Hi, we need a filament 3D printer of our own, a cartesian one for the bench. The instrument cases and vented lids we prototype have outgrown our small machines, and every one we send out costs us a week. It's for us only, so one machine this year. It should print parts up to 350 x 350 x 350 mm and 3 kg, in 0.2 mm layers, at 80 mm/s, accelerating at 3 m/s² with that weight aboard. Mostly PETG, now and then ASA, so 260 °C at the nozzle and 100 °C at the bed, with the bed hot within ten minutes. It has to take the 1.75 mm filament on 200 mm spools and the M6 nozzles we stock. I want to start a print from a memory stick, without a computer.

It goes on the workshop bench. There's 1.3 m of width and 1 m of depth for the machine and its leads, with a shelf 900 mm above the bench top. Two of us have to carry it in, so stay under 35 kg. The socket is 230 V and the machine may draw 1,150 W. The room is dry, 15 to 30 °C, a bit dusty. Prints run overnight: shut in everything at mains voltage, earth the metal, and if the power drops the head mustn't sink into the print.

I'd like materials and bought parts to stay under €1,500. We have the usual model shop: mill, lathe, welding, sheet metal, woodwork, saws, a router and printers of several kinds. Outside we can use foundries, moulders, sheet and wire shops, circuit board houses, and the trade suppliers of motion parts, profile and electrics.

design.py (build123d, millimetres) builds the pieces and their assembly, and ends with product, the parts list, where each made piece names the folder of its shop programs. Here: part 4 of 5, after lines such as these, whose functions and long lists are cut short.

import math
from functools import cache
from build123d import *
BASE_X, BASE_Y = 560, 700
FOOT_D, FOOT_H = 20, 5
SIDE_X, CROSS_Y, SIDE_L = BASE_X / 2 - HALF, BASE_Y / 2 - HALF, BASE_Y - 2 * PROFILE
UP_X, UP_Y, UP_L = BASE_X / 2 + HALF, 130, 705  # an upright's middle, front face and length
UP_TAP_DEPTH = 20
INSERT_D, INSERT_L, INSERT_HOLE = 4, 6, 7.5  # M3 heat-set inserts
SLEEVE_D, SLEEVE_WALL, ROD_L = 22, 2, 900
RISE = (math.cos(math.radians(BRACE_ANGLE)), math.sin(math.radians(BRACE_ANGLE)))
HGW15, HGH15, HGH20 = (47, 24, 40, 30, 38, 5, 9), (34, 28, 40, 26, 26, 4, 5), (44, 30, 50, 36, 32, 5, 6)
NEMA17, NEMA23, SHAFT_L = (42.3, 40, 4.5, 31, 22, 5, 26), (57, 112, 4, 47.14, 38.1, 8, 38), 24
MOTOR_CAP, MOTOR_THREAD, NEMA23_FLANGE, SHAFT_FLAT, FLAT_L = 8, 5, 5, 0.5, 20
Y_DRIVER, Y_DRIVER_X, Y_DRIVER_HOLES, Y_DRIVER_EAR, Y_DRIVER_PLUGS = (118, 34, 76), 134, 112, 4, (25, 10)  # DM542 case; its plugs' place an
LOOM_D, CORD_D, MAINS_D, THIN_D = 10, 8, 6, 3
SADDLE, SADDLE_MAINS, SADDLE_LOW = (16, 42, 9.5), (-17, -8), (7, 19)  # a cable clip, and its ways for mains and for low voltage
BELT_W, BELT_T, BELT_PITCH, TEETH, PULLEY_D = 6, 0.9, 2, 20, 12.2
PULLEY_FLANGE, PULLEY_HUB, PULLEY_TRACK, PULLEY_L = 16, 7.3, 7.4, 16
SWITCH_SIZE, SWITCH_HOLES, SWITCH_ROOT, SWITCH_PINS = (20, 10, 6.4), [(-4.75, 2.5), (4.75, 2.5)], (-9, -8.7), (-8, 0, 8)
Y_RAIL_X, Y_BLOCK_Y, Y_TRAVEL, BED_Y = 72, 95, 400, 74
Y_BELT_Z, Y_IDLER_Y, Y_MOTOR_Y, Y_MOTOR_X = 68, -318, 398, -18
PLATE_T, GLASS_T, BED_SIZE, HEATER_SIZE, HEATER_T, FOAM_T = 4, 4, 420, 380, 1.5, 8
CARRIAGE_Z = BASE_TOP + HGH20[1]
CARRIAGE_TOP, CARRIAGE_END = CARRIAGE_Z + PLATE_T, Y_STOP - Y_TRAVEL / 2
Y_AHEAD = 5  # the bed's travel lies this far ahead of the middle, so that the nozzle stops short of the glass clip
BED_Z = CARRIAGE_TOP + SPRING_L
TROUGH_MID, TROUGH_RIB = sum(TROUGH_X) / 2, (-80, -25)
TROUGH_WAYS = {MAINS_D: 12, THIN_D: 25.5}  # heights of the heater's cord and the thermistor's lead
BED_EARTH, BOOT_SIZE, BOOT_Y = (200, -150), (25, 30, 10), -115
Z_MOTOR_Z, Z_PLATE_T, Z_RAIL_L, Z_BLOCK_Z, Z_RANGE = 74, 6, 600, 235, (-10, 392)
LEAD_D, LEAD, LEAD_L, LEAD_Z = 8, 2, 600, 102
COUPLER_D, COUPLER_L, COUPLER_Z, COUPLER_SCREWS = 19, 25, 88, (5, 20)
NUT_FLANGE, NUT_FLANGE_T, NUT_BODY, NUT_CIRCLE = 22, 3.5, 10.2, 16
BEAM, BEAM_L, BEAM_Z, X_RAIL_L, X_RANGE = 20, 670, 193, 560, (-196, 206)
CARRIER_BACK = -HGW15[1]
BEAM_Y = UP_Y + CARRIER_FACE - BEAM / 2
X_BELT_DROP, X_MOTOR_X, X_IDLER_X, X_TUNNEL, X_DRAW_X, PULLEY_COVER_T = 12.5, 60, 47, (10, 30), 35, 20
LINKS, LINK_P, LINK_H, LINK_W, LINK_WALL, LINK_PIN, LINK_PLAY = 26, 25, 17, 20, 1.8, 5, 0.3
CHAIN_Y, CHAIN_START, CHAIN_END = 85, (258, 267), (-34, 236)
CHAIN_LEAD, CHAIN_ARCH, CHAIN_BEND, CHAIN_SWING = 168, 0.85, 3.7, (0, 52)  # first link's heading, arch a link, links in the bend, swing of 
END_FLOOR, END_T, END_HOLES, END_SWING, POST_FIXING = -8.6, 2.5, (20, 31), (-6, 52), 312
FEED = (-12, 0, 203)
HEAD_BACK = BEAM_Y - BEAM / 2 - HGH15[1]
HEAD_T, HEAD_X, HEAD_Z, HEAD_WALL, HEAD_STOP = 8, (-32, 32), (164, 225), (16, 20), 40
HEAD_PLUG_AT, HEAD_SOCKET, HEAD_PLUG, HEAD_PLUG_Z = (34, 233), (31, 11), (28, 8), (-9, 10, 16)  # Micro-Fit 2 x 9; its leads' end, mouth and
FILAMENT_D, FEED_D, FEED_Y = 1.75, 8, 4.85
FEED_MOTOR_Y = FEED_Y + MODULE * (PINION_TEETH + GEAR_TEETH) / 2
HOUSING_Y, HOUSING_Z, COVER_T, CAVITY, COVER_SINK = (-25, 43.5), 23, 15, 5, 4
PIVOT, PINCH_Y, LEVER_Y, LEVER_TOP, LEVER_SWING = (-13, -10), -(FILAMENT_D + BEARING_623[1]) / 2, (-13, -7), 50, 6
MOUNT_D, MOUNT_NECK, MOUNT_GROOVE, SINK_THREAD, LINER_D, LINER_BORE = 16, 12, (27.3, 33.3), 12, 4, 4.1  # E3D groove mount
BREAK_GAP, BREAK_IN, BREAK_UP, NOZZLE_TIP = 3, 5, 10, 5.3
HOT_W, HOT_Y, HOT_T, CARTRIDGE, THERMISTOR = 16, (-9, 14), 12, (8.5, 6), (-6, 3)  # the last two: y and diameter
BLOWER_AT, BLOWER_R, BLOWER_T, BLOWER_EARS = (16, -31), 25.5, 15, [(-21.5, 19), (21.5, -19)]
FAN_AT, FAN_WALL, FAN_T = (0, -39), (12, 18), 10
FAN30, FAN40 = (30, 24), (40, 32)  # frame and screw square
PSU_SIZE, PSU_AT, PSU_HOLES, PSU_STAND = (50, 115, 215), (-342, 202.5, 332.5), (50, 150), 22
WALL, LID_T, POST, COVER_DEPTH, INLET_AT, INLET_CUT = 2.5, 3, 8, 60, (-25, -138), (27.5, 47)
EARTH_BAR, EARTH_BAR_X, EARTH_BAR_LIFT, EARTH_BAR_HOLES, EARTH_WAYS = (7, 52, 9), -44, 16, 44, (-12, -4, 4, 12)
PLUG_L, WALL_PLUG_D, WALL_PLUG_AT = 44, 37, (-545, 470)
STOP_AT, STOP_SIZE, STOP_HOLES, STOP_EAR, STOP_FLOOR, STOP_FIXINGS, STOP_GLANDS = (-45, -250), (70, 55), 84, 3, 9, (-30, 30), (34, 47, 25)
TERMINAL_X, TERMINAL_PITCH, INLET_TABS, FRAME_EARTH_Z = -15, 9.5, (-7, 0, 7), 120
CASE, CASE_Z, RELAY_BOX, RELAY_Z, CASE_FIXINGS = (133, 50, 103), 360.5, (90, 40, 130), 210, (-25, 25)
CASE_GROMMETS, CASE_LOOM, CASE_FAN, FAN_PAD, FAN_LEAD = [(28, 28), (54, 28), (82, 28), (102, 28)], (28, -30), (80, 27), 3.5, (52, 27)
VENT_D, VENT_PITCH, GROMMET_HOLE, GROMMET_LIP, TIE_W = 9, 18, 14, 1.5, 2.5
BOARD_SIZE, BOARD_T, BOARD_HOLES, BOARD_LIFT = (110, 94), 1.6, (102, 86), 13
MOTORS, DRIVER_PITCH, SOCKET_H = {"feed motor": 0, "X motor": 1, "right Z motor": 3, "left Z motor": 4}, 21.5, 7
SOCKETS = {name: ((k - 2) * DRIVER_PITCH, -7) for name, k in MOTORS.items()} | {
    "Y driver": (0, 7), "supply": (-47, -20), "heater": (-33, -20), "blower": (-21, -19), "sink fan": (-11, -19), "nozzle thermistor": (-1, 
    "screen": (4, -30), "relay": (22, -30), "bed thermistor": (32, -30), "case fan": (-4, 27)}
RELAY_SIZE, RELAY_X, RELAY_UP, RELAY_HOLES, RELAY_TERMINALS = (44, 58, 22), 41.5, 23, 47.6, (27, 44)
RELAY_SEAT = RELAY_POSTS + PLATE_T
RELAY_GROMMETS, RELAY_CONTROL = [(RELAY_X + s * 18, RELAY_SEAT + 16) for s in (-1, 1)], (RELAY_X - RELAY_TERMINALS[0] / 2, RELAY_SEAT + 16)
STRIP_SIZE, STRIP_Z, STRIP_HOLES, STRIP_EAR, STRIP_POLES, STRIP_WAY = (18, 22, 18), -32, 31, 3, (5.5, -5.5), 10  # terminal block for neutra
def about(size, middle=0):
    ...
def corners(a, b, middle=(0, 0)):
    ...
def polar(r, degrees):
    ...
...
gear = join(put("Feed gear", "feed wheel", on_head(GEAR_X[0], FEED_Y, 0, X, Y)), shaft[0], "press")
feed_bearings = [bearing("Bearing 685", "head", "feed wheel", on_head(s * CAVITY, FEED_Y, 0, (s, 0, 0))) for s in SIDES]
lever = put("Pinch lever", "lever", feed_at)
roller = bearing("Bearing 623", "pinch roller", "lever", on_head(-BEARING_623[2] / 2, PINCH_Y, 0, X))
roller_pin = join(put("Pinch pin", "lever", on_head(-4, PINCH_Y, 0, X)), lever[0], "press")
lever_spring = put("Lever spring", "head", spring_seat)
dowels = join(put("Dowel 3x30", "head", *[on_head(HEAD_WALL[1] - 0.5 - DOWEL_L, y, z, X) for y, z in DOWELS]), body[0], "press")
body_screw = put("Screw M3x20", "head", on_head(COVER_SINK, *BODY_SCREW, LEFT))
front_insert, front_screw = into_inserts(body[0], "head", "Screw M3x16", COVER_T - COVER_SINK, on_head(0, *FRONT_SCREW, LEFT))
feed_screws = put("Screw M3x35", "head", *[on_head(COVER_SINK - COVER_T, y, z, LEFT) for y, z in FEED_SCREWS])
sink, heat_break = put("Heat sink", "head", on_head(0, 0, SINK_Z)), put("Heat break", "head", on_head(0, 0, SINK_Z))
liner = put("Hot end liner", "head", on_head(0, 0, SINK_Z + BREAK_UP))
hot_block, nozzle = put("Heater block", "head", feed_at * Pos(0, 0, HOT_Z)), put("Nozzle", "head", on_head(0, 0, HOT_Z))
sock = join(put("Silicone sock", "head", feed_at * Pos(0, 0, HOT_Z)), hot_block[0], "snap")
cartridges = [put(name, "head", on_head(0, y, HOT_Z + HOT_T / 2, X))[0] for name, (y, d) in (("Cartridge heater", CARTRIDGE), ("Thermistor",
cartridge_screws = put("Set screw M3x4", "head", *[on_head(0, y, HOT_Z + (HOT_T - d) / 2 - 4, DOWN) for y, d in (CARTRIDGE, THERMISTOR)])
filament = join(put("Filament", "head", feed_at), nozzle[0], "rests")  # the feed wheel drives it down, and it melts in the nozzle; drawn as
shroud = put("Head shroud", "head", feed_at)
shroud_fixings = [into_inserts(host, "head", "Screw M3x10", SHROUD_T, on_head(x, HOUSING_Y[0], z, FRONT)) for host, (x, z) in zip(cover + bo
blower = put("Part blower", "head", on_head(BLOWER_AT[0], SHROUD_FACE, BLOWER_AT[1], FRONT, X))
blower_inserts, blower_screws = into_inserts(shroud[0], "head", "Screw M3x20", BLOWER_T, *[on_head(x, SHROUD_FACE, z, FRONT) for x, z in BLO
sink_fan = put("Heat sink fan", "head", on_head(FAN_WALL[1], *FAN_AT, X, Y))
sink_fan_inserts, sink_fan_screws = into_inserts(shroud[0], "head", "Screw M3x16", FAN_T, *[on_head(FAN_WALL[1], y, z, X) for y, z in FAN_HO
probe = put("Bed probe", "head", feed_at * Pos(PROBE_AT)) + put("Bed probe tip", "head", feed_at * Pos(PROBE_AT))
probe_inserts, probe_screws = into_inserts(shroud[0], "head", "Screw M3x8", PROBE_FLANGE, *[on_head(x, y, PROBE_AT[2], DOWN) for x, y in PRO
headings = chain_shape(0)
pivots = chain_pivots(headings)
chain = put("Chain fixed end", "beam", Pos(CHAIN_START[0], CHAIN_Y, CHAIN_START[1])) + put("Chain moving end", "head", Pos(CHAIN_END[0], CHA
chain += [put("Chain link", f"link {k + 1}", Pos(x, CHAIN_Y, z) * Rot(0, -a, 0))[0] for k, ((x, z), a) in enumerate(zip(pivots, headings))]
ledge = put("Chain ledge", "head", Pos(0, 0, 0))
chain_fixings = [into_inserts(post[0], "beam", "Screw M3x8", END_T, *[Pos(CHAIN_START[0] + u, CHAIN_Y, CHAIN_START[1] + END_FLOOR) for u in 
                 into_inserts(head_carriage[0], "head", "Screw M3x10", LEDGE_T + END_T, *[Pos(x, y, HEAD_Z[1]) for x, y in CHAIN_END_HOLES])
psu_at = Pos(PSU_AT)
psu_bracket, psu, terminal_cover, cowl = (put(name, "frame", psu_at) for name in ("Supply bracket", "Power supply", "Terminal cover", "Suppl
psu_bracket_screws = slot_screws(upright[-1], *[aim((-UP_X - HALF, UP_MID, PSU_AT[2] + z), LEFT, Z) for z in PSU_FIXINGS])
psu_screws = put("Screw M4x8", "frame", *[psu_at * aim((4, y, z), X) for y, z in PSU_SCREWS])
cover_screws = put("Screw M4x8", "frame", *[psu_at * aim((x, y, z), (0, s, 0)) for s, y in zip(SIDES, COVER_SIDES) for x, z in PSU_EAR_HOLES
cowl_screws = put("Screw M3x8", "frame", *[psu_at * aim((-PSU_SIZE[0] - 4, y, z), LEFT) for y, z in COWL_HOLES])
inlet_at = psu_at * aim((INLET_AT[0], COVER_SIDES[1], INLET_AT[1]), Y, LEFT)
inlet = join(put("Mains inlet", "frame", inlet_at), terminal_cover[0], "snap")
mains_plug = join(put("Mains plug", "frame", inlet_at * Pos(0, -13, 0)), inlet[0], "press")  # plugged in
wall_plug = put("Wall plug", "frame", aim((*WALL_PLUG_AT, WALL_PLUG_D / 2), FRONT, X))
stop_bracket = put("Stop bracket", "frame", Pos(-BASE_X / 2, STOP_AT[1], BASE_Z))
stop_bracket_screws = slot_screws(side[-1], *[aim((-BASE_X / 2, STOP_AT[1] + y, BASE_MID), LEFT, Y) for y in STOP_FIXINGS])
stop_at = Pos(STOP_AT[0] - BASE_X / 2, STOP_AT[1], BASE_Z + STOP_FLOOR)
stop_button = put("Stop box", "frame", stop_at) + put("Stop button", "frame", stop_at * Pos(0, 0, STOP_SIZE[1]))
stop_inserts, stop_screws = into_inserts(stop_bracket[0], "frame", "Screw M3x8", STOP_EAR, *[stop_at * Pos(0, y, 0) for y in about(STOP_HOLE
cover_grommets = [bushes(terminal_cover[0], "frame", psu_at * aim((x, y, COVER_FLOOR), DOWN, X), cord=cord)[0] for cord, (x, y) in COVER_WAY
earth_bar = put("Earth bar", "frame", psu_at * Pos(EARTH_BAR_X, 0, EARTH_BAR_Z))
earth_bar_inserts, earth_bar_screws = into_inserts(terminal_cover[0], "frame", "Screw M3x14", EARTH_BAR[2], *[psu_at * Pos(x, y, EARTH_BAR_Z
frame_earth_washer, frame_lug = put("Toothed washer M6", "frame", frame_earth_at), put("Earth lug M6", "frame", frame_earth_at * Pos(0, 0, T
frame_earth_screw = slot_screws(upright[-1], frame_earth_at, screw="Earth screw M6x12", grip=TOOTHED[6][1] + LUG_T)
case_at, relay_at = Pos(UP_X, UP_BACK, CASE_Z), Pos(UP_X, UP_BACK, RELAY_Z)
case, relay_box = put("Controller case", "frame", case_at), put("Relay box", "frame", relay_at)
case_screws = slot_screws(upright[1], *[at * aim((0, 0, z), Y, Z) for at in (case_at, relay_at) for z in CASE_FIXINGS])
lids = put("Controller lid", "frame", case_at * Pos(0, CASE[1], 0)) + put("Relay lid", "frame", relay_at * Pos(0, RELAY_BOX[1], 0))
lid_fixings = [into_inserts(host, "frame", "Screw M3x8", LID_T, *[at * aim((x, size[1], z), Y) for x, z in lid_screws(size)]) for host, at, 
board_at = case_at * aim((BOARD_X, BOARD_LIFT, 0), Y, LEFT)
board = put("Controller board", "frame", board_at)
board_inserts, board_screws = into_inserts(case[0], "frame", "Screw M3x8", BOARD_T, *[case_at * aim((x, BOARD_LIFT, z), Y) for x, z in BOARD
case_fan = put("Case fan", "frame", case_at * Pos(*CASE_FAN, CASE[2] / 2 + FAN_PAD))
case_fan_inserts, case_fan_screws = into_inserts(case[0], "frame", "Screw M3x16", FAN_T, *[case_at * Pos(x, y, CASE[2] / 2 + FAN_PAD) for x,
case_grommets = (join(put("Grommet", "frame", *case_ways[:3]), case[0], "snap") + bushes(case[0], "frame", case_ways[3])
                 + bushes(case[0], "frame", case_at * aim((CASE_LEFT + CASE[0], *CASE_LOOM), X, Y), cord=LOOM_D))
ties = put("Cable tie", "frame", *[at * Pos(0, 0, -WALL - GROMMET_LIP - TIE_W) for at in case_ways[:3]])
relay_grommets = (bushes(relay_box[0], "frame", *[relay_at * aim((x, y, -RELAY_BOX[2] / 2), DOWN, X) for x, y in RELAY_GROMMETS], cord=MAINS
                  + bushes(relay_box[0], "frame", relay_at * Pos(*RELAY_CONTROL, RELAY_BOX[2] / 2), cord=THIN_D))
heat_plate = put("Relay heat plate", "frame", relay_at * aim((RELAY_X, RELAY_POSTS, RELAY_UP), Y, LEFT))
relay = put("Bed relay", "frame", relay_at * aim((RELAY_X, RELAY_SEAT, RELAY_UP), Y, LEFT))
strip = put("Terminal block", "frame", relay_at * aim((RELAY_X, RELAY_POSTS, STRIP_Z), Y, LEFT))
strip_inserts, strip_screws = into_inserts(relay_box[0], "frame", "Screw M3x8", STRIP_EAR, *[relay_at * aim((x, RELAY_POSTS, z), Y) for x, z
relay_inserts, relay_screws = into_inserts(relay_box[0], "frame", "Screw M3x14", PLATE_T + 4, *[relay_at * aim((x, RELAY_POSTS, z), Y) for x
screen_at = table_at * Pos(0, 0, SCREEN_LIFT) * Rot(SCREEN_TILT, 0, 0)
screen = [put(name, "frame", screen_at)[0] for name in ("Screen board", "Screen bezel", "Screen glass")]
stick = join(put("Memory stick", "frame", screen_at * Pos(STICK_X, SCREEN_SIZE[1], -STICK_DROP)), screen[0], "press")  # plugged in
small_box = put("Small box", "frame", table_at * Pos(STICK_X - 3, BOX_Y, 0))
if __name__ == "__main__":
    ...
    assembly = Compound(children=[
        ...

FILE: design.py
        *[at * make_button_screw(6, 12) for at in PLACES["Earth screw M6x12"]],  # Earth screw M6x12
        *[at * make_button_screw(3, 5) for at in PLACES["Earth screw M3x5"]],  # Earth screw M3x5
        *[at * make_button_screw(5, 10) for at in PLACES["Button screw M5x10"]],  # Button screw M5x10
        *[at * make_sunk_screw(4, 60) for at in PLACES["Bed screw M4x60"]],  # Bed screw M4x60
        *[at * make_sunk_screw(3, 8) for at in PLACES["Sunk screw M3x8"]],  # Sunk screw M3x8
        *[at * make_draw_bolt() for at in PLACES["Draw bolt M5x50"]],  # Draw bolt M5x50
        *[at * make_set_screw(3, 4) for at in PLACES["Set screw M3x4"]],  # Set screw M3x4
        *[at * make_set_screw(4, 5) for at in PLACES["Set screw M4x5"]],  # Set screw M4x5
        *[at * make_nut(4) for at in PLACES["Nut M4"]],  # Nut M4
        *[at * make_nut(5) for at in PLACES["Nut M5"]],  # Nut M5
        *[at * make_nut(10) for at in PLACES["Nut M10"]],  # Nut M10
        *[at * make_nut(3, 1.6) for at in PLACES["Lock nut M3"]],  # Lock nut M3
        *[at * make_nut(4, 1.8) for at in PLACES["Lock nut M4"]],  # Lock nut M4
        *[at * make_toothed_washer(3) for at in PLACES["Toothed washer M3"]],  # Toothed washer M3
        *[at * make_toothed_washer(6) for at in PLACES["Toothed washer M6"]],  # Toothed washer M6
        *[at * make_washer(5) for at in PLACES["Washer M5"]],  # Washer M5
        *[at * make_washer(6) for at in PLACES["Washer M6"]],  # Washer M6
        *[at * make_washer(8) for at in PLACES["Washer M8"]],  # Washer M8
        *[at * make_insert(3, INSERT_L) for at in PLACES["Insert M3"]],  # Insert M3
        *[at * make_insert(2, 4) for at in PLACES["Insert M2"]],  # Insert M2
        *[at * make_slot_nut(NUT8, 6) for at in PLACES["Slot nut M6"]],  # Slot nut M6
        *[at * make_slot_nut(NUT8, 5) for at in PLACES["Slot nut M5"]],  # Slot nut M5
        *[at * make_slot_nut(NUT8, 4) for at in PLACES["Slot nut M4"]],  # Slot nut M4
        *[at * make_slot_nut(NUT6, 5) for at in PLACES["Beam nut M5"]],  # Beam nut M5
        *[at * make_slot_nut(NUT6, 4) for at in PLACES["Beam nut M4"]],  # Beam nut M4
        *[at * make_earth_lug(3) for at in PLACES["Earth lug M3"]],  # Earth lug M3

        *[at * make_earth_lug(6) for at in PLACES["Earth lug M6"]],  # Earth lug M6
    ])

    # ------------------------------------------------------------ order of assembly

    def slid_in(profile, way, length):
        return step(SLOT_NUTS[profile], way, length + 20)

    def brace_steps(s):
        low_out, low_in, high_in, high_out = zip(knobs[s], knob_nuts[s])
        def knob(pair):
            return first(pair[:1]) + each(pair[1:], 20)
        middle = first(sleeves[s])
        for k, pair in enumerate((low_in, high_in)):
            middle += group(f"inner knob {s} {k}", knob(pair), way_of(pair[0], DOWN), 10)
        steps = group(f"sleeve {s}", middle, (0, -RISE[1], RISE[0]), 50) + step(rods[s], rise, ROD_L + 20)
        for k, pair in enumerate((low_out, high_out)):
            steps += group(f"outer knob {s} {k}", knob(pair), way_of(pair[0]), 24)
        return steps

    order = first(side.values())
    for s in SIDES:
        order += slid_in(side[s], FRONT, SIDE_L)
    for t in SIDES:
        order += step([cross[t]], (0, t, 0), 30) + slid_in(cross[t], X, BASE_X)
    order += step(parts(base_brackets, 0), Z, 50) + each(parts(base_brackets, 1), 45)
    order += step(parts(base_gussets, 0), DOWN, 20) + each(parts(base_gussets, 1), 20) + step(feet, DOWN, 10)
    for s in SIDES:
        order += step([upright[s]], (s, 0, 0), 30) + slid_in(upright[s], Z, UP_L)
    order += each(upright_washers, 10) + each(upright_bolts, 55) + step(parts(heel_brackets, 0), Z, 50) + each(parts(heel_brackets, 1), 45)
    order += group("top beam", first([top_beam]) + slid_in(top_beam, X, BASE_X), Z, 50)
    order += step(parts(top_brackets, 0), FRONT, 50) + each(parts(top_brackets, 1), 45) + step(parts(top_gussets, 0), Y, 20) + each(parts(top_gussets, 1), 20)

    order += step(y_rails, Z, 20) + each(y_rail_screws, 35) + step(plugs, Z, 10)
    for one in y_blocks[::2] + y_blocks[1::2]:
        order += step(one, Y, 440)
    order += group("y motor bracket", first(y_bracket) + each(y_switch[0], 10) + step(y_switch[1], Z, 15) + each(y_switch[2], 15), Z, 50) + each(y_bracket_screws, 45)
    order += step(y_motor, LEFT, 40) + each(y_motor_screws[::2], 130) + each(y_motor_nuts[::2], 15) + each(y_pulley, 25) + each(y_set_screws, 10)
    order += each(y_driver, 20) + each(y_driver_screws, 90)
    order += step(tensioner, Z, 20) + each(tensioner_screws, 35) + fork_steps("y fork", Y, Z, *y_fork) + each(y_knob, 10) + each(y_draw, 70)
    order += group("carriage", first(anchor) + each(anchor_inserts, 10) + step(carriage, Z, 10) + each(anchor_screws, 15) + step(trough, Z, 10) + each(trough_screws, 40) + each(trough_bushes[:1], 10) + each(trough_bushes[1:], 10), Z, 30)
    order += each(carriage_washers, 5) + each(carriage_screws, 15) + [{"put": y_belt, "in_place": "threaded"}]
    order += step(y_guard, X, 30) + each(y_motor_screws[1::2], 130) + each(y_motor_nuts[1::2], 15) + step(bed_springs, Z, 10)
    order += group("bed plate", first(bed_plate) + step(heater, DOWN, 10) + step(foam, DOWN, 10)
                   + each(bed_earth_washers[:1], 10) + each(bed_lug, 15) + each(bed_earth_washers[1:], 10) + each(bed_earth_screw, 15) + each(bed_screws, 65) + each(bed_nuts, 60), Z, 65)
    for wheel, nut in zip(wheels, wheel_nuts):
        order += group(wheel.lower(), first([wheel]) + each([nut], 12), DOWN, 22)
    order += step(glass, Z, 10) + step(clip, FRONT, 20) + step(workpiece, Z, 10)

    order += step(z_brackets, Z, 60) + each(z_bracket_screws, 100)
    for motor in z_motors:
        order += [{"put": motor, "path": [[0, 0, -SHAFT_L - 1], [0, -70, 0]]}]
    order += each(z_motor_screws, 20) + step(couplers, Z, 20) + each([pair[0] for pair in coupler_screws], 12) + step(z_rails, FRONT, 25) + each(z_rail_screws, 35)
    for one in z_blocks:
        order += step(one, Z, 530)

    extruder = first(body) + each(front_insert + shroud_fixings[1][0], 15) + step(dowels, LEFT, 35) + step(feed_bearings[1], LEFT, 15) + step(shaft, LEFT, 20) + step(gear, X, 10)
    hot_end = first(hot_block) + step(nozzle, DOWN, 10) + step(heat_break, Z, 10) + step(sink, Z, 15) + step(liner, Z, 30) + step(cartridges, X, 20) + each(cartridge_screws, 10) + step(sock, DOWN, 20)
    pinch = first(lever) + step(roller, Y, 15) + step(roller_pin, LEFT, 12)
    cooling = (first(shroud) + each(blower_inserts + sink_fan_inserts + probe_inserts, 10) + step(blower, FRONT, 20) + each(blower_screws, 25)
               + step(sink_fan, X, 30) + each(sink_fan_screws, 30) + step(probe, DOWN, 10) + each(probe_screws, 45))
    head = (group("head carriage", first(head_carriage) + each(chain_fixings[1][0] + head_bush, 10) + step(head_socket, FRONT, 15), X, 80) + each(head_screws, 55)
            + group("feed motor", first(feed_motor) + step(pinion, LEFT, 20), X, 35) + each(feed_motor_screw, 15)
            + group("extruder body", extruder, LEFT, 40) + each(body_screw, 35) + group("hot end", hot_end, LEFT, 30)
            + group("pinch lever", pinch + step(lever_spring, FRONT, 10), LEFT, 30)
            + group("extruder cover", first(cover) + each(shroud_fixings[0][0], 15) + step(feed_bearings[0], X, 15), LEFT, 25) + each(feed_screws + front_screw, 45)
            + group("shroud", cooling, FRONT, 60) + each(parts(shroud_fixings, 1), 30) + step(filament, Z, 100))
    beam = (first(x_beam) + slid_in(x_beam[0], X, BEAM_L) + step(x_rail, FRONT, 10) + each(x_rail_screws, 25) + step(x_block, X, 380) + head
            + group("left carrier", first(carriers[:1]) + fork_steps("x fork", X, FRONT, *x_fork) + each(x_draw, 25) + step(lead_nuts[:1], Z, 15) + each(lead_nut_screws[:2], 30), Y, 50)
            + group("right carrier", first(carriers[1:]) + step(lead_nuts[1:], Z, 15) + each(lead_nut_screws[2:], 30), Y, 50) + each(beam_fixings, 15)
            + step(x_motor, Y, 30) + each(x_motor_screws, 30) + each(x_pulley, 25) + each(x_set_screws, 20) + [{"put": x_belt, "in_place": "threaded"}]
            + step(pulley_cover, FRONT, 25) + each(pulley_cover_screws, 35) + each(beam_bush, 10))
    order += group("beam", beam, FRONT, 200) + each(carrier_screws, 50)
    order += group("x switch", first(x_switch_bracket) + each(x_switch[0], 10) + step(x_switch[1], Z, 15) + each(x_switch[2], 15), Z, 20)
    order += group("chain post", first(post) + each(chain_fixings[0][0], 10), Z, 20) + each(x_switch_screw + post_screw, 70) + step(chain[:1], Z, 20) + step(ledge, Z, 30)
    order += [{"put": [link], "in_place": "opened"} for link in chain[2:] + chain[1:2]]  # each link's cheeks spring over the last one's pins
    order += each(chain_fixings[0][1], 60) + each(chain_fixings[1][1], 25) + each(head_plug, 12) + [{"put": loom_ties, "in_place": "tied"}]
    order += step(lead_screws, Z, LEAD_L + 30) + each([pair[1] for pair in coupler_screws], 12)
    for top, rings in zip(top_blocks, top_bearings):
        order += group(top.lower(), first([top]) + step(rings, DOWN, 12), Z, 30)
    order += each(top_washers, 20) + each(top_screws, 45)

    for s, one in zip(SIDES, clamps):
        order += step([one], (s, 0, 0), 40)
    order += each(clamp_screws, 60) + step(arms, Z, 50) + each(arm_screws, 90) + brace_steps(-1) + brace_steps(1)

    order += each(frame_earth_washer, 10) + each(frame_lug, 10) + each(frame_earth_screw, 20) + step(psu_bracket, LEFT, 10) + each(psu_bracket_screws, 40) + step(psu, LEFT, 10) + each(psu_screws, 30)
    cover_steps = first(terminal_cover) + each(earth_bar_inserts, 95) + each(earth_bar, 95) + each(earth_bar_screws, 95) + each(inlet, 35) + each(cover_grommets, 10)
    order += group("terminal cover", cover_steps, DOWN, 50) + each(cover_screws, 15) + step(cowl, LEFT, 10) + each(cowl_screws, 30)
    order += group("controller case", first(case) + each(lid_fixings[0][0] + case_fan_inserts, 10) + each(board_inserts, 50) + each(case_grommets, 10), Y, 20)
    order += group("relay box", first(relay_box) + each(lid_fixings[1][0], 10) + each(relay_inserts + strip_inserts, 40) + each(relay_grommets, 10), Y, 20) + each(case_screws, 65)
    order += step(board + heat_plate, Y, 50) + step(relay + strip, Y, 50) + each(board_screws + relay_screws + strip_screws, 50) + [{"put": ties, "in_place": "tied"}]
    order += step(lids, Y, 10) + each(parts(lid_fixings, 1), 15) + step(case_fan, Z, 10) + each(case_fan_screws, 20)
    order += each(parts(cable_clips, 0), 15) + each(parts(side_clips + [outer_clip, bed_clip], 1), 20) + [{"put": parts(inner_clips, 1), "path": [[0, -25, 0], [0, 0, -40]]}]
    order += group("stop bracket", first(stop_bracket) + each(stop_inserts, 10), LEFT, 20) + each(stop_bracket_screws, 45) + step(stop_button, Z, 60) + each(stop_screws, 60)
    order += step(small_box, Z, 40) + group("screen", first(screen) + each(stick, 15, Y), Z, 40) + each(mains_plug, 20) + step(wall_plug, Z, 40)

    # ------------------------------------------------------------ motion

    def bends(headings):
        return [b - a for a, b in zip([180] + headings, headings)]

    def hinge(name, on, moves, at, axis, **more):
        return {"name": name, "type": "hinge", "on": on, "moves": moves, "at": list(at), "axis": list(axis), **more}

    def head_point(x, y, z):
        return [FEED[0] + x, FEED[1] + y, FEED[2] + z]

    y_range = [y - BED_Y for y in about(Y_TRAVEL, -Y_AHEAD)]
    # The ranges run from stop to stop; head and chain clear braces and top blocks in all of them, so X homes at any height.
    # The chain's first link pivots in its end bracket.
    joints = [
        {"name": "y", "type": "slide", "on": "frame", "moves": "bed", "at": [0, BED_Y, CARRIAGE_Z], "axis": Y, "range": y_range},
        {"name": "z", "type": "slide", "on": "frame", "moves": "beam", "at": [0, UP_Y + CARRIER_BACK, Z_BLOCK_Z], "axis": Z, "range": Z_RANGE},
        {"name": "x", "type": "slide", "on": "beam", "moves": "head", "at": [0, HEAD_BACK, BEAM_Z], "axis": X, "range": X_RANGE},
        hinge("feed", "head", "feed wheel", head_point(0, FEED_Y, 0), X),
        hinge("feed rotor", "head", "feed rotor", head_point(HEAD_WALL[1], FEED_MOTOR_Y, 0), X),
        hinge("lever", "head", "lever", head_point(0, *PIVOT), X, range=[0, LEVER_SWING]),
        hinge("pinch roller", "lever", "pinch roller", head_point(0, PINCH_Y, 0), X),  # the filament turns it; left free
        hinge("y rotor", "frame", "y rotor", (0, Y_MOTOR_Y, Y_BELT_Z), LEFT),
        hinge("y idler", "frame", "y idler", (0, Y_IDLER_Y, Y_BELT_Z), LEFT),
        hinge("x rotor", "beam", "x rotor", (UP_X + X_MOTOR_X, BEAM_Y, belt_z), FRONT),
        hinge("x idler", "beam", "x idler", x_idler_at, FRONT),
        *[hinge(f"z screw {hand}", "frame", f"z screw {hand}", at, Z) for hand, at in lead_at.items()],
        *[hinge(f"link {k + 1}", f"link {k}" if k else "beam", f"link {k + 1}", (x, CHAIN_Y, z), FRONT, limp=True, range=[round(a - bend, 2) for a in CHAIN_SWING] if k else END_SWING)
          for k, ((x, z), bend) in enumerate(zip(pivots, bends(headings)))],
    ]
    belt_ratio = 360 / (TEETH * BELT_PITCH)  # degrees of the pulley for each mm

    def move(x, y, z, feed, seconds):
        """One straight move of the nozzle; the chain's bend rolls along at half the head's speed."""
        rolled = {f"link {k + 1}": round(now - drawn, 2) for k, (now, drawn) in enumerate(zip(bends(chain_shape(x)), bends(headings))) if k > 8}
        return {"move": {"x": round(x, 1), "y": round(y, 1), "z": z, "feed": feed, **rolled}, "seconds": seconds, "steady": True}

    ring = [polar(BED_Y, 270 + 22.5 * k) for k in range(1, 17)]
    show = [move(x, -BED_Y - y, 0, 45 * k, 0.15) for k, (x, y) in enumerate(ring, 1)]
    show += [move(-45 * k, 28 * k, 45 * k, 720, 0.25) for k in range(1, 5)]
    show += [move(45 * k - 180, 112 - 46 * k, 180 + 15 * k, 720, 0.2) for k in range(1, 9)]
    show += [move(180 - 45 * k, 64 * k - 256, 300 - 75 * k, 720, 0.25) for k in range(1, 5)]

    # ------------------------------------------------------------ cables

    def on(at, x, y, z, way):
        """A point and a heading, both given in a piece's own coordinates."""
        point = (at * Pos(x, y, z)).position
        return (*point, (at * Pos(x, y, z) * Pos(way)).position - point)

    def motor_socket(copies, motor, aside=0):
        return on(AT[copies[0]], motor[0] / 2 + 2, aside, 3.5 - motor[1], LEFT)

    def switch_pin(switch):
        return on(AT[switch[1][0]], SWITCH_PINS[0], -3.5, SWITCH_SIZE[2] / 2, Y)

    def terminal(k):
        return on(psu_at, TERMINAL_X, TERMINAL_PITCH * k, 4 - PSU_SIZE[2] / 2, Z)

    def backward(*points):
        return [(*p[:3], -Vector(p[3])) if p[3:] else p for p in points[::-1]]

    def through(grommet, out, aside=0):
        """The two ends of a grommet's bore, leaving the box or entering it."""
        ends = [on(AT[grommet] * Pos(aside, 0, 0), 0, 0, z, Z) for z in (-WALL - 2, 2)]
        return ends if out else backward(*ends)

    def pair(aside):
        return (RED, -aside), (JACKET, aside)

    def from_board(name, d, toward, aside=0):
        """Rises from a socket and turns toward a point."""
        top = (board_at * Pos(aside, 0, 0) * Pos(*SOCKETS[name], BOARD_T + SOCKET_H)).position
        x, _, z = tuple(toward)[:3]
        way = Vector(x - top.X, 0, z - top.Z).normalized()
        return (*top, Y), (*(top + (way + Vector(Y)) * 3.3 * d), way)

    def from_case(name, d, grommet, aside=0, above=0):
        ends = on(AT[grommet] * Pos(aside, 0, 0), 0, 0, -WALL - GROMMET_LIP - TIE_W, Z), through(grommet, True, aside)[1]
        return "frame", *from_board(name, d, Vector(ends[0][:3]) + (0, 0, above)), *ends

    def in_clip(clip, aside, d, way=X):
        """Both ends of a cable's way through a clip, so far from its screw."""
        ends = [on(AT[clip[0][0]], x, aside, d / 2, X) for x in about(SADDLE[0])]
        return ends if ends[0][3].dot(Vector(way)) > 0 else backward(*ends)

    def earth_way(k):
        return on(AT[earth_bar[0]], EARTH_BAR[0] / 2, EARTH_WAYS[k], EARTH_BAR[2] / 2, X)

    def strip_way(s, pole):
        return on(AT[strip[0]], -s * STRIP_SIZE[0] / 2, pole, STRIP_WAY, (s, 0, 0))

    def boot(aside, way=LEFT):
        return HEATER_SIZE / 2, BED_Y + BOOT_Y + aside, BED_Z - BOOT_SIZE[2] / 2, way

    BLACK, JACKET, RED, BROWN, BLUE, EARTH = "#1b1c1f plastic", "black rubber", "#b3262d plastic", "#6b4226 plastic", "#2f55a8 plastic", "#7fa62c plastic"
    low_grommet, mains_grommet, earth_grommet = cover_grommets
    relay_way, z_way, y_way, supply_way, loom_way = case_grommets
    tabs = [on(inlet_at, x, -12, -28, DOWN) for x in INLET_TABS]
    relay_ends = {(s, t): on(AT[relay[0]], -s * RELAY_TERMINALS[0] / 2, t * RELAY_SIZE[1] / 2, RELAY_GROMMETS[0][1] - RELAY_SEAT, (0, -t, 0)) for s, t in quarters}
    relay_cords = {s: through(bush, False)[1] for s, bush in zip(SIDES, relay_grommets)}
    driver_plugs = {s: on(y_driver_at, s * Y_DRIVER_PLUGS[0], 0, Y_DRIVER[2] + Y_DRIVER_PLUGS[1], DOWN) for s in SIDES}
    stop_glands = [on(stop_at, x, *STOP_GLANDS[1:], FRONT) for x in about(STOP_GLANDS[0])]
    loom_start, loom_eye, loom_head = through(loom_way, True), through(beam_bush[0], False), through(head_bush[0], True)
    loom_fork, sleeve_end = (402, 92, 213, (-1, -0.08, 0.1)), (54, 8, 160, (-0.4, 0, -1))
    in_chain = [item for k, ((x, z), a) in enumerate(zip(pivots, headings)) for item in (f"link {k + 1}", on(Pos(x, CHAIN_Y, z) * Rot(0, -a, 0), LINK_P / 2, 0, 0, X))]

    mains_way, beside_mains = SADDLE_MAINS[0] + MAINS_D / 2, SADDLE_MAINS[1] - THIN_D / 2
    cord_way, lead_way = SADDLE_LOW[1] - CORD_D / 2, SADDLE_LOW[0] + 2
    loop_y, trough_z = 156, [CARRIAGE_TOP + z for z in TROUGH_WAYS.values()]
    sheathed = {"relay": 2.6, "bed thermistor": -0.5}  # their sheaths begin at the tie
    guide_end = (-34, 0, 270, (-0.8, 0, 0.6))

    def from_socket(x, z=0, aside=0):
        return on(head_plug_at, x, -z, HEAD_PLUG_Z[0], (aside, 0, -1))

    # 230 V, 5 A: wall plug, two-pole stop button at the front (it cuts every drive and heater), inlet with its two-pole switch and 6.3 A fuse, supply's terminals;
    #     from these a cord 3G0.75 to the relay box, where live passes the relay, and neutral and earth the terminal block, to the 800 W bed heater.
    #     The heater's cord is a continuous-flex silicone 3G0.75, sheathed from box to boot, and rolls at 7.7 diameters' radius.
    #     Inlet, supply, frame and bed plate each have an earth wire of their own to the earth bar.
    # 24 V, 14.6 A from the supply, fused at 10 A on the board: four DRV8825 drivers at 1.5 A, the Z ones set to 0.5 A by the controller while the beam is squared (X and feed motor by the loom, Z motors by leads of
    #     their own), the 4.2 A Y driver, set to 1.9 A and drawing under 1 A, with screw terminals for its motor; 40 W cartridge, blower and
    #     heat sink fan (a MOSFET each, by the loom), case fan.
    # 5 V, 2 A from the board's converter: controller, Y driver's step, direction and enable, bed relay's input, probe (by the loom), screen.
    # 3.3 V: nozzle thermistor and X switch (by the loom), bed thermistor (by a sheathed lead of its own), Y switch.
    # On the board only leads of one kind share a plug's series and pin count, so no lead fits a socket that would harm it.
    # The loom ends in a plug at the head. A lead of several cores is drawn as one cable, and ends at the first of its pins
    cables = [
        cable(6.5, JACKET, "frame", on(AT[wall_plug[0]], 0, 0, PLUG_L, Z), (-582, 310, 4, FRONT), (-582, 0, 4, FRONT), (-560, -80, 4), (-500, -115, 4), (-420, -122, 4, X), (-360, -150, 18), stop_glands[0]),
        cable(6.5, JACKET, "frame", on(AT[mains_plug[0]], 0, 0, PLUG_L, Z), (-380, 375, 145), (-440, 400, 80), (-515, 350, 25), (-568, 260, 4, FRONT), (-568, 0, 4, FRONT), (-545, -65, 4), (-490, -93, 4), (-400, -100, 4, X),
              (-330, -135, 20), stop_glands[1]),
        *[cable(2.4, colour, "frame", tab, (tab[0], tab[1] - 10, tab[2] + 12, Z), terminal(k)) for tab, colour, k in zip(tabs[::2], (BROWN, BLUE), (4, 3))],
        cable(2.4, EARTH, "frame", tabs[1], *backward(earth_way(3))),
        cable(2.4, EARTH, "frame", earth_way(1), (-362, 206, 205), terminal(2)),
        cable(THIN_D, EARTH, "frame", earth_way(2), *through(earth_grommet, True), (-350, 202, 100), (-315, 180, 82), on(AT[frame_lug[0]], 14, 0, 1.8, LEFT)),
        # Mains to the bed
        *[cable(2.2, colour, "frame", *backward(terminal(k)), (-362, 212, 202), through(mains_grommet, True)[0]) for colour, k in ((BROWN, 4), (BLUE, 3))],
        cable(2.2, EARTH, "frame", earth_way(0), through(mains_grommet, True)[0]),
        cable(MAINS_D, JACKET, "frame", *through(mains_grommet, True), (-358, 222, 95), (-318, 276, 57), *in_clip(side_clips[0], mains_way, MAINS_D), (-212, 292, 52), (-168, 303, 34),
              *in_clip(inner_clips[0], mains_way, MAINS_D), *in_clip(inner_clips[1], mains_way, MAINS_D), (168, 303, 34), (212, 292, 52), *in_clip(side_clips[1], mains_way, MAINS_D),
              (305, 268, 60), (322, 212, 100), *through(relay_grommets[0], False)),
        *[cable(2.2, BROWN, "frame", relay_cords[s], relay_ends[s, -1]) for s in SIDES],
        *[cable(2.2, colour, "frame", relay_cords[s], strip_way(s, pole)) for s in SIDES for colour, pole in zip((BLUE, EARTH), STRIP_POLES)],
        cable(MAINS_D, JACKET, "frame", *through(relay_grommets[1], True), (352, 186, 40), (330, 135, 3, (-0.35, -1, 0)), (306, 70, 3), (299, -29, 3), (297, -120, 3, FRONT), *in_clip(bed_clip, mains_way, MAINS_D, LEFT),
              (198, -142, 3), (183, -96, 3), (193, -40, 3), (TROUGH_MID, 40, 3, Y), (TROUGH_MID, loop_y, 3, Y), "bed", (TROUGH_MID, loop_y, trough_z[0], FRONT), *through(trough_bushes[0], False),
              *[(TROUGH_MID + 3.7, BED_Y + y, trough_z[0], FRONT) for y in TROUGH_RIB[::-1]], boot(7)),
        cable(2.2, EARTH, "bed", boot(-12, X), on(AT[bed_lug[0]], 11, 0, 1.8, LEFT)),
        *[cable(2, JACKET, *from_case(name, 2, relay_way, aside)[:-1]) for name, aside in sheathed.items()],
        cable(THIN_D, JACKET, "frame", *from_case("relay", 2, relay_way, sheathed["relay"])[-2:], *through(relay_grommets[2], False), relay_ends[-1, 1]),
        cable(THIN_D, JACKET, "frame", *from_case("bed thermistor", 2, relay_way, sheathed["bed thermistor"])[-2:], (334, 218, 282), (350, 219, 150), (358, 188, 40), (335, 134, 1.5, (-0.35, -1, 0)), (311, 69, 1.5), (304, -29, 1.5), (302, -120, 1.5, FRONT),
              *in_clip(bed_clip, beside_mains, THIN_D, LEFT), (195, -146, 1.5, (-0.8, 0.6, 0)), (178, -96, 1.5), (188, -38, 1.5), (TROUGH_MID - 5, 40, 1.5, Y), (TROUGH_MID - 5, loop_y, 1.5, Y),
              "bed", (TROUGH_MID - 2, loop_y, trough_z[1], FRONT), *through(trough_bushes[1], False), *[(TROUGH_MID + 3.7, BED_Y + y, trough_z[1], FRONT) for y in TROUGH_RIB[::-1]], boot(-3)),
        # 24 V to the controller
        *[cable(2.8, colour, "frame", *backward(terminal(k)), through(low_grommet, True)[0]) for colour, k in ((RED, -4), (JACKET, -1))],
        cable(CORD_D, JACKET, "frame", *through(low_grommet, True), (-375, 167, 100), (-410, 182, 35), (-480, 192, 4, LEFT), (-535, 168, 4), (-551, 120, 4), (-530, 66, 4), (-475, 28, 4), (-420, 28, 4), (-378, 59, 4), (-342, 115, 4),
              (-336, 200, 4, Y), (-326, 285, 36), (-290, 313, 54), *in_clip(side_clips[0], cord_way, CORD_D), (-200, 311, 55), (-160, 305.5, 49), *in_clip(inner_clips[0], cord_way, CORD_D),
              *in_clip(inner_clips[1], cord_way, CORD_D), (160, 305.5, 49), (200, 311, 55), *in_clip(side_clips[1], cord_way, CORD_D), (345, 292, 66), (398, 210, 170), *through(supply_way, False)),
        *[cable(2.8, colour, "frame", *from_board("supply", 2.8, through(supply_way, True)[0], aside), through(supply_way, True)[0]) for colour, aside in pair(2)],
        # Motors and switch on the frame, case fan and screen
        cable(3.5, JACKET, *from_case("right Z motor", 3.5, z_way, 2), (357, 220, 280), (366, 221, 120), (364, 165, 10), (356, 92, 14), motor_socket(z_motors[1], NEMA17)),
        cable(3.5, JACKET, *from_case("left Z motor", 3.5, z_way, -2), (352, 222, 280), (352, 232, 150), (328, 288, 66), *in_clip(side_clips[1], lead_way, 3.5, LEFT), (200, 305, 51), (162, 307, 42),
              *in_clip(inner_clips[1], lead_way, 3.5, LEFT), *in_clip(inner_clips[0], lead_way, 3.5, LEFT), (-162, 307, 42), (-200, 305, 51), *in_clip(side_clips[0], lead_way, 3.5, LEFT),
              (-288, 307, 52), (-318, 280, 32), (-329, 215, 4), (-348, 160, 13), (-356, 92, 14), motor_socket(z_motors[0], NEMA17)),
        cable(4, JACKET, *from_case("Y driver", 4, y_way, 2), (386, 218, 275), (378, 240, 150), (340, 325, 62), (280, 355, 41), *in_clip(outer_clip, lead_way, 4, LEFT), (200, 376, 37, Y), (200, 438, 32), (180, 460, 30, LEFT), driver_plugs[1]),
        cable(5, JACKET, "frame", *backward(driver_plugs[-1]), (85, 460, 25, LEFT), (0, 425, 16), (-105, 398, 16, LEFT), motor_socket(y_motor, NEMA23)),
        cable(2, RED, *from_case("Y switch", 2, relay_way, -3.1), (322, 218, 282), (322, 235, 150), (315, 325, 68), (278, 353, 50), *in_clip(outer_clip, SADDLE_LOW[1] - 1, 2, LEFT), (90, 354, 49, LEFT), (48, 360, 58), (29, 359, 78), switch_pin(y_switch)),
        *[cable(1.4, colour, "frame", *from_board("case fan", 1.4, (UP_X + FAN_LEAD[0], 0, CASE_Z + CASE[2]), aside), *[on(case_at, FAN_LEAD[0], FAN_LEAD[1] + aside, CASE[2] / 2 + z, Z) for z in (-4, 2)],
                on(AT[case_fan[0]], -FAN40[0] / 2, aside, 6, X)) for colour, aside in pair(1.2)],
        cable(2.2, JACKET, *from_case("screen", 2.4, y_way, -3, 15), (390, 212, 260), (387, 205, 50), (350, 140, 1.5, (-0.45, -1, 0)), (316, 60, 1.5), (308, -60, 1.5), (303, -170, 1.5), (312, -212, 1.5), (339, -242, 1.5), (368, -286, 1.5), (392, -322, 1.5), (412, -320, 1.5),
              (420, -295, 2), on(screen_at, 27, 5, -5, LEFT)),
        cable(2.2, "dark grey plastic", *from_case("screen", 2.4, y_way, -1, 15), (393, 210, 260), (388, 202, 50), (353, 137, 1.5, (-0.45, -1, 0)), (319, 58, 1.5), (311, -60, 1.5), (309, -155, 1.5), (326, -186, 1.5), (360, -207, 1.5),
              (418, -220, 1.5), (436, -245, 1.5), (420, -268, 2), on(screen_at, 27, 7, -7, LEFT)),
        # Loom to beam and head
        *[cable(d, colour, "frame", *from_board(name, d, loom_start[0]), loom_start[0]) for name, d, colour in (
            ("feed motor", 2.2, JACKET), ("X motor", 3, JACKET), ("heater", 3, RED), ("blower", 2.4, JACKET), ("sink fan", 2.4, JACKET), ("nozzle thermistor", 2, JACKET), ("probe", 2.4, JACKET), ("X switch", 2, JACKET))],
        cable(LOOM_D, JACKET, "frame", *loom_start, (497, 212, 305, (1, 0.15, -0.65)), "beam", (560, 208, 225, (0.05, -0.4, -1)), (496, 146, 186, (-1, -0.85, 0.05)), loom_fork),
        cable(3, JACKET, "beam", loom_fork[:3], (406, 124, 195), motor_socket(x_motor, NEMA17)),
        cable(1.9, JACKET, "beam", loom_fork[:3], (380, 110, 206), (340, 111, 204), (300, 110, BEAM_Z, LEFT), (272, 108, BEAM_Z), (240, BEAM_Y + 7.5, BEAM_Z, LEFT), (-215, BEAM_Y + 7.5, BEAM_Z, LEFT), (-243, 108, 202), (-261, 113, 214, LEFT), (-269, 105.4, 214.2, FRONT),
              switch_pin(x_switch)),
        cable(CORD_D, JACKET, "beam", loom_fork, *loom_eye, (CHAIN_START[0] + 30, CHAIN_Y, CHAIN_START[1] + 2, LEFT), *in_chain, "head", *loom_head,
              *[on(AT[tie], 0, 0, 0, Z) for tie in loom_ties], on(head_plug_at, 0, 0, HEAD_PLUG_Z[2], DOWN)),
        *[cable(2, colour, "head", from_socket(7, 3 + aside), motor_socket(feed_motor, NEMA17, -aside)) for colour, aside in pair(1)],  # a twisted pair for each winding
        cable(6, JACKET, "head", from_socket(12, 2, 0.8), (61, 16, 217), (60, 11, 192), sleeve_end),
        *[cable(1.8, RED, "head", sleeve_end, (36, 8 + y, 146), on(AT[cartridges[0]] * Pos(0, 0, HOT_W / 2 + 2), 0, y, 0, DOWN)) for y in (-1, 1)],
        cable(1.4, JACKET, "head", sleeve_end, (36, -2, 146), on(AT[cartridges[1]], 0, 0, HOT_W / 2 + 2, DOWN)),
        *[cable(1.4, colour, "head", sleeve_end, (40, 7 + aside, 155), (28, 7 + aside, 170), on(AT[sink_fan[0]], 7 + aside, 13.5, FAN_T, DOWN)) for colour, aside in pair(0.8)],
        cable(2.4, JACKET, "head", from_socket(0), (36, 5, 231), (24, -22, 226), (-6, -38, 217), (-32, -56, 195), (-43, -60, 179), on(AT[probe[0]], 0, -5.5, -9, Y)),
        *[cable(1.4, colour, "head", from_socket(-6, aside), (32, 5, 228 + aside), (24, -22, 220 + aside), on(AT[blower[0]], 0, BLOWER_R, BLOWER_T / 2 + aside, FRONT)) for colour, aside in pair(0.8)],
        # Guide tube, and the filament on its way from a spool that stands apart
        cable(LINER_D, BLUE, "head", (*head_point(0, 0, HOUSING_Z - 8), Z), (*head_point(0, 0, HOUSING_Z + 6), Z), guide_end),
        cable(FILAMENT_D, BLACK, "head", guide_end, (-62, 0, 278), (-100, 0, 268, (-0.85, 0, -0.5)), "frame", (-231, 0, 122, (-0.68, 0, -0.73)), (-328, 5, 50), (-420, 15, 15), (-533, -23, 1)),
    ]

    # ------------------------------------------------------------ product

    def made(name, material, finish, **more):
        return {name: {"folder": name.lower().replace(" ", "_"), "material": material, "finish": finish, **more}}

    def thread(d, start, end, male=False):
        return {"male": male, "d": d, "pitch": {2: 0.4, 3: 0.5, 4: 0.7, 5: 0.8, 6: 1, 8: 1.25}[d], "from": list(start), "to": list(end)}

    def sold(what, material, finish, grams=None, threads=None, **more):
        return {"bought": what, "material": material, "finish": finish, **({"grams": grams} if grams else {}), **({"threads": threads} if threads else {}), **more}

    def block_pieces(name, what, size, grams):
        threads = [thread(size[5], (x, y, size[1]), (x, y, size[1] - size[6])) for x, y in corners(*size[3:5])]
        return {name: sold(what, "steel", "steel", grams, threads), f"{name} seals": sold(what, "acetal (POM)", "#b3262d plastic")}

    def slot_nut(size, d, slot):
        return sold(f"T-slot nut M{d} for a {slot} mm slot", "steel", "zinc steel", threads=[thread(d, (0, 0, -size[4]), (0, 0, -size[7]))])

    def motor_pieces(size, name, stack, grams, threads):
        finishes = (("front cap", "aluminium", "aluminium"), ("stator", "steel", stack), ("rear cap", "aluminium", "aluminium"), ("rotor", "steel", "steel"))
        return {f"{size} {part}": sold(name, material, finish, g, threads if part == "front cap" else None) for (part, material, finish), g in zip(finishes, grams)}

    def pulley(bore):
        z = PULLEY_HUB / 2
        return sold(f"GT2 pulley, 20 teeth, {bore} mm bore", "aluminium", "aluminium", threads=[thread(3, (PULLEY_FLANGE / 2, 0, z), (bore / 2, 0, z)), thread(3, (0, PULLEY_FLANGE / 2, z), (0, bore / 2, z))])

    pieces = {}
    for name in ("Cross member", "Side member", "X beam"):
        pieces |= made(name, "aluminium 6063-T6", "aluminium")
    pieces |= made("Upright", "aluminium 6063-T6", "aluminium", threads=[thread(8, (0, 0, UP_L), (0, 0, UP_L - UP_TAP_DEPTH))])
    for name in ("Gusset", "Brace clamp left", "Brace clamp right", "Brace arm", "Brace knob", "Brace end knob", "Cable clip", "Top block left", "Top block right", "Y motor bracket", "Y pulley guard", "Y tensioner",
                 "Tension knob", "Idler fork", "Y belt anchor", "Levelling wheel", "Cable trough", "Carrier left", "Pulley cover",
                 "X switch bracket", "Chain post", "Chain ledge", "Supply bracket", "Supply cowl", "Controller case", "Controller lid", "Stop bracket"):
        pieces |= made(name, "PETG", BLACK)
    # The head, and every print that a NEMA 17 is screwed to, runs warm
    for name in ("Head carriage", "Extruder body", "Extruder cover", "Pinch lever", "Head shroud", "Z motor bracket left", "Z motor bracket right", "Carrier right"):
        pieces |= made(name, "ASA", BLACK)
    for name in ("Terminal cover", "Relay box", "Relay lid"):
        pieces |= made(name, "ABS V0", BLACK)
    pieces |= made("Brace sleeve", "PVC", BLACK)
    for name in ("Bed carriage", "Bed plate", "Relay heat plate"):
        pieces |= made(name, "aluminium 6061-T6", "aluminium")
    pieces |= made("Bed spring", "spring steel", "steel") | made("Lever spring", "spring steel", "steel")
    pieces |= made("Feed shaft", "steel C45", "steel") | made("Feed gear", "brass C360", "brass") | made("Feed pinion", "steel C45", "steel")
    pieces |= made("Heat sink", "aluminium 6061-T6", "aluminium") | made("Heater block", "aluminium 6061-T6", "aluminium") | made("Controller board", "FR4", "green")
    for name in PLACES:
        if name.startswith("Screw M"):
            pieces[name] = {"bought": f"ISO4762 {name.split()[-1]}", "finish": "zinc steel"}
        elif name.startswith(("Slot screw", "Button screw", "Earth screw", "Bolt")):
            pieces[name] = {"bought": f"ISO7380 {name.split()[-1]}", "finish": "zinc steel"}
        elif name.startswith("Set screw"):
            pieces[name] = {"bought": f"ISO4026 {name.split()[-1]}"}
        elif name.startswith("Nut"):
            pieces[name] = {"bought": f"ISO4032 {name.split()[-1]}"}
        elif name.startswith("Lock nut"):
            pieces[name] = {"bought": f"ISO10511 {name.split()[-1]}"}
        elif name.startswith("Toothed washer"):
            pieces[name] = sold(f"DIN 6797 A toothed washer {name.split()[-1]}", "spring steel", "zinc steel")
        elif name.startswith("Strain relief"):
            pieces[name] = sold(f"snap-in strain-relief bush, cord grip for {name.split()[-1]} mm cable", "PA6", BLACK)
        elif name.startswith("Bearing"):
            pieces[name] = {"bought": f"BEARING {name.split()[1]}"}
    lead_set, drag_chain = "T8 x 2 lead screw, 600 long, with flanged nut", "drag chain, 25 mm pitch, 17 x 20, with end brackets"
    mains_stop = "enclosed emergency stop button, latching, two-pole, 250 V 10 A, with fixing ears and two cable glands"
    touch_screen, switch, touch_probe, toothed_idler = "5 inch serial touch screen 5 V 1 W", "micro switch with lever, 1 A", "pin bed probe 5 V 1.5 W", "GT2 idler, 20 teeth, on ball bearings, 3 mm bore"
    pieces |= motor_pieces("NEMA 17", "NEMA 17 stepper motor 42 x 40, 1.5 A, 0.45 N m, shaft with a 20 mm flat", "black paint", (30, 165, 30, 55), [thread(3, at, (*at[:2], -MOTOR_THREAD)) for at in motor_thread(NEMA17)])
    pieces |= motor_pieces("NEMA 23", "NEMA 23 stepper motor 57 x 112, 4.2 A, 3 N m", "steel", (70, 1010, 70, 400), None)
    pieces |= block_pieces("Y block", "ball block HGH20CA for a size 20 profile rail", HGH20, 280)
    pieces |= block_pieces("Z block", "ball block HGW15CC for a size 15 profile rail", HGW15, 160)

    pieces |= block_pieces("X block", "ball block HGH15CA for a size 15 profile rail", HGH15, 170)
    pieces |= {
        "Bed screw M4x60": {"bought": "ISO10642 M4x60"}, "Draw bolt M5x50": {"bought": "ISO4017 M5x50"}, "Brace rod": {"bought": f"ROD M10x{ROD_L}"},
        "Washer M6": sold("DIN 7349 heavy washer M6", "steel", "zinc steel"), "Washer M5": {"bought": "ISO7089 M5"}, "Washer M8": {"bought": "ISO7089 M8"},
        "Insert M3": {"bought": "INSERT M3x6"}, "Insert M2": {"bought": "INSERT M2x4"}, "Foot": {"bought": f"FOOT {FOOT_D}x{FOOT_H}"}, "Pinch pin": {"bought": "ISO2338 3x8"},
        "Dowel 3x30": {"bought": "ISO2338 3x30"}, "Sunk screw M3x8": {"bought": "ISO10642 M3x8"},
        "Y driver": sold("stepper driver DM542 for 24 V, motors to 4.2 A", "aluminium", "black paint", 280),
        "Slot nut M6": slot_nut(NUT8, 6, 8), "Slot nut M5": slot_nut(NUT8, 5, 8), "Slot nut M4": slot_nut(NUT8, 4, 8), "Beam nut M5": slot_nut(NUT6, 5, 6), "Beam nut M4": slot_nut(NUT6, 4, 6),
        "Corner bracket": sold("die-cast corner bracket 40 x 40", "aluminium", "aluminium"),
        "Y rail": sold("HGR20 profile rail, 700 long", "steel", "steel", 1550), "Z rail": sold("HGR15 profile rail, 600 long", "steel", "steel", 870), "X rail": sold("HGR15 profile rail, 560 long", "steel", "steel", 810),
        "Rail plug": sold("rail hole plug C5", "PP", "#1d6b45 plastic"),
        "X pulley": pulley(NEMA17[5]), "Y pulley": pulley(NEMA23[5]), "Idler": sold(toothed_idler, "aluminium", "aluminium"), "Idler race": sold(toothed_idler, "steel", "steel"),
        "X belt": sold("GT2 belt, 6 wide", "rubber", "black rubber"), "Y belt": sold("GT2 belt, 6 wide", "rubber", "black rubber"),
        "Coupler": sold("rigid shaft coupler 5 to 8, 19 x 25", "aluminium", "aluminium", threads=[thread(4, (COUPLER_D / 2, 0, z), (r, 0, z)) for r, z in zip((NEMA17[5] / 2, LEAD_D / 2), COUPLER_SCREWS)]),
        "Lead screw": sold(lead_set, "stainless steel 304", "steel", 190),
        "Lead nut": sold(lead_set, "brass", "brass", threads=[thread(3, (*at, 0), (*at, NUT_FLANGE_T)) for at in NUT_HOLES]),
        "Home switch": sold(switch, "PA6", BLACK, 2), "Home switch lever": sold(switch, "stainless spring steel 301", "steel", flexible=True),
        "Bed heater": sold("self-adhesive silicone bed heater 230 V 800 W with thermistor, thermostat and thermal fuse", "silicone", "#c8501e plastic", 280),
        "Bed insulation": sold("self-adhesive heat-proof foam mat, 8 thick", "foam", "dark grey plastic", 45),
        "Glass": sold("borosilicate glass 420 x 420 x 4", "glass", "clear", 1570), "Glass clip": sold("binder clip, 25 wide", "spring steel", "black paint", flexible=True),
        "Earth lug M3": sold("ring terminal M3", "copper", "zinc steel"), "Earth lug M6": sold("ring terminal M6", "copper", "zinc steel"),
        "Chain link": sold(drag_chain, "PA6", BLACK), "Chain fixed end": sold(drag_chain, "PA6", BLACK), "Chain moving end": sold(drag_chain, "PA6", BLACK),
        "Heat break": sold("heat break M6 with collar, for 1.75 mm filament", "stainless steel 304", "steel", threads=[thread(6, (0, 0, 0), (0, 0, BREAK_UP), True), thread(6, (0, 0, -BREAK_GAP), (0, 0, -BREAK_GAP - BREAK_IN), True)]),
        "Nozzle": sold("printer nozzle M6, 0.4 mm", "brass", "brass", threads=[thread(6, (0, 0, 0), (0, 0, HOT_T - BREAK_IN), True)]),
        "Workpiece": sold("the print in progress, a vented lid", "PETG", BLACK, 90, prop=True),  # not bought: the machine prints it
        "Hot end liner": sold("PTFE tube 4 x 2", "PTFE", "#2f55a8 plastic"), "Filament": sold("PETG filament 1.75", "PETG", BLACK),
        "Cartridge heater": sold("cartridge heater 24 V 40 W, 6 mm", "stainless steel 304", "steel"), "Thermistor": sold("cartridge thermistor 100k, 3 mm", "copper", "steel"),
        "Part blower": sold("radial blower 5015, 24 V 2.4 W", "PBT-GF30", BLACK, 26), "Heat sink fan": sold("fan 3010, 24 V 1.5 W", "PBT-GF30", BLACK, 8), "Case fan": sold("fan 4010, 24 V 1.5 W", "PBT-GF30", BLACK, 14),
        "Bed probe": sold(touch_probe, "PC", "#55565a plastic", 7), "Bed probe tip": sold(touch_probe, "PC", "#ff3355 plastic", 3),
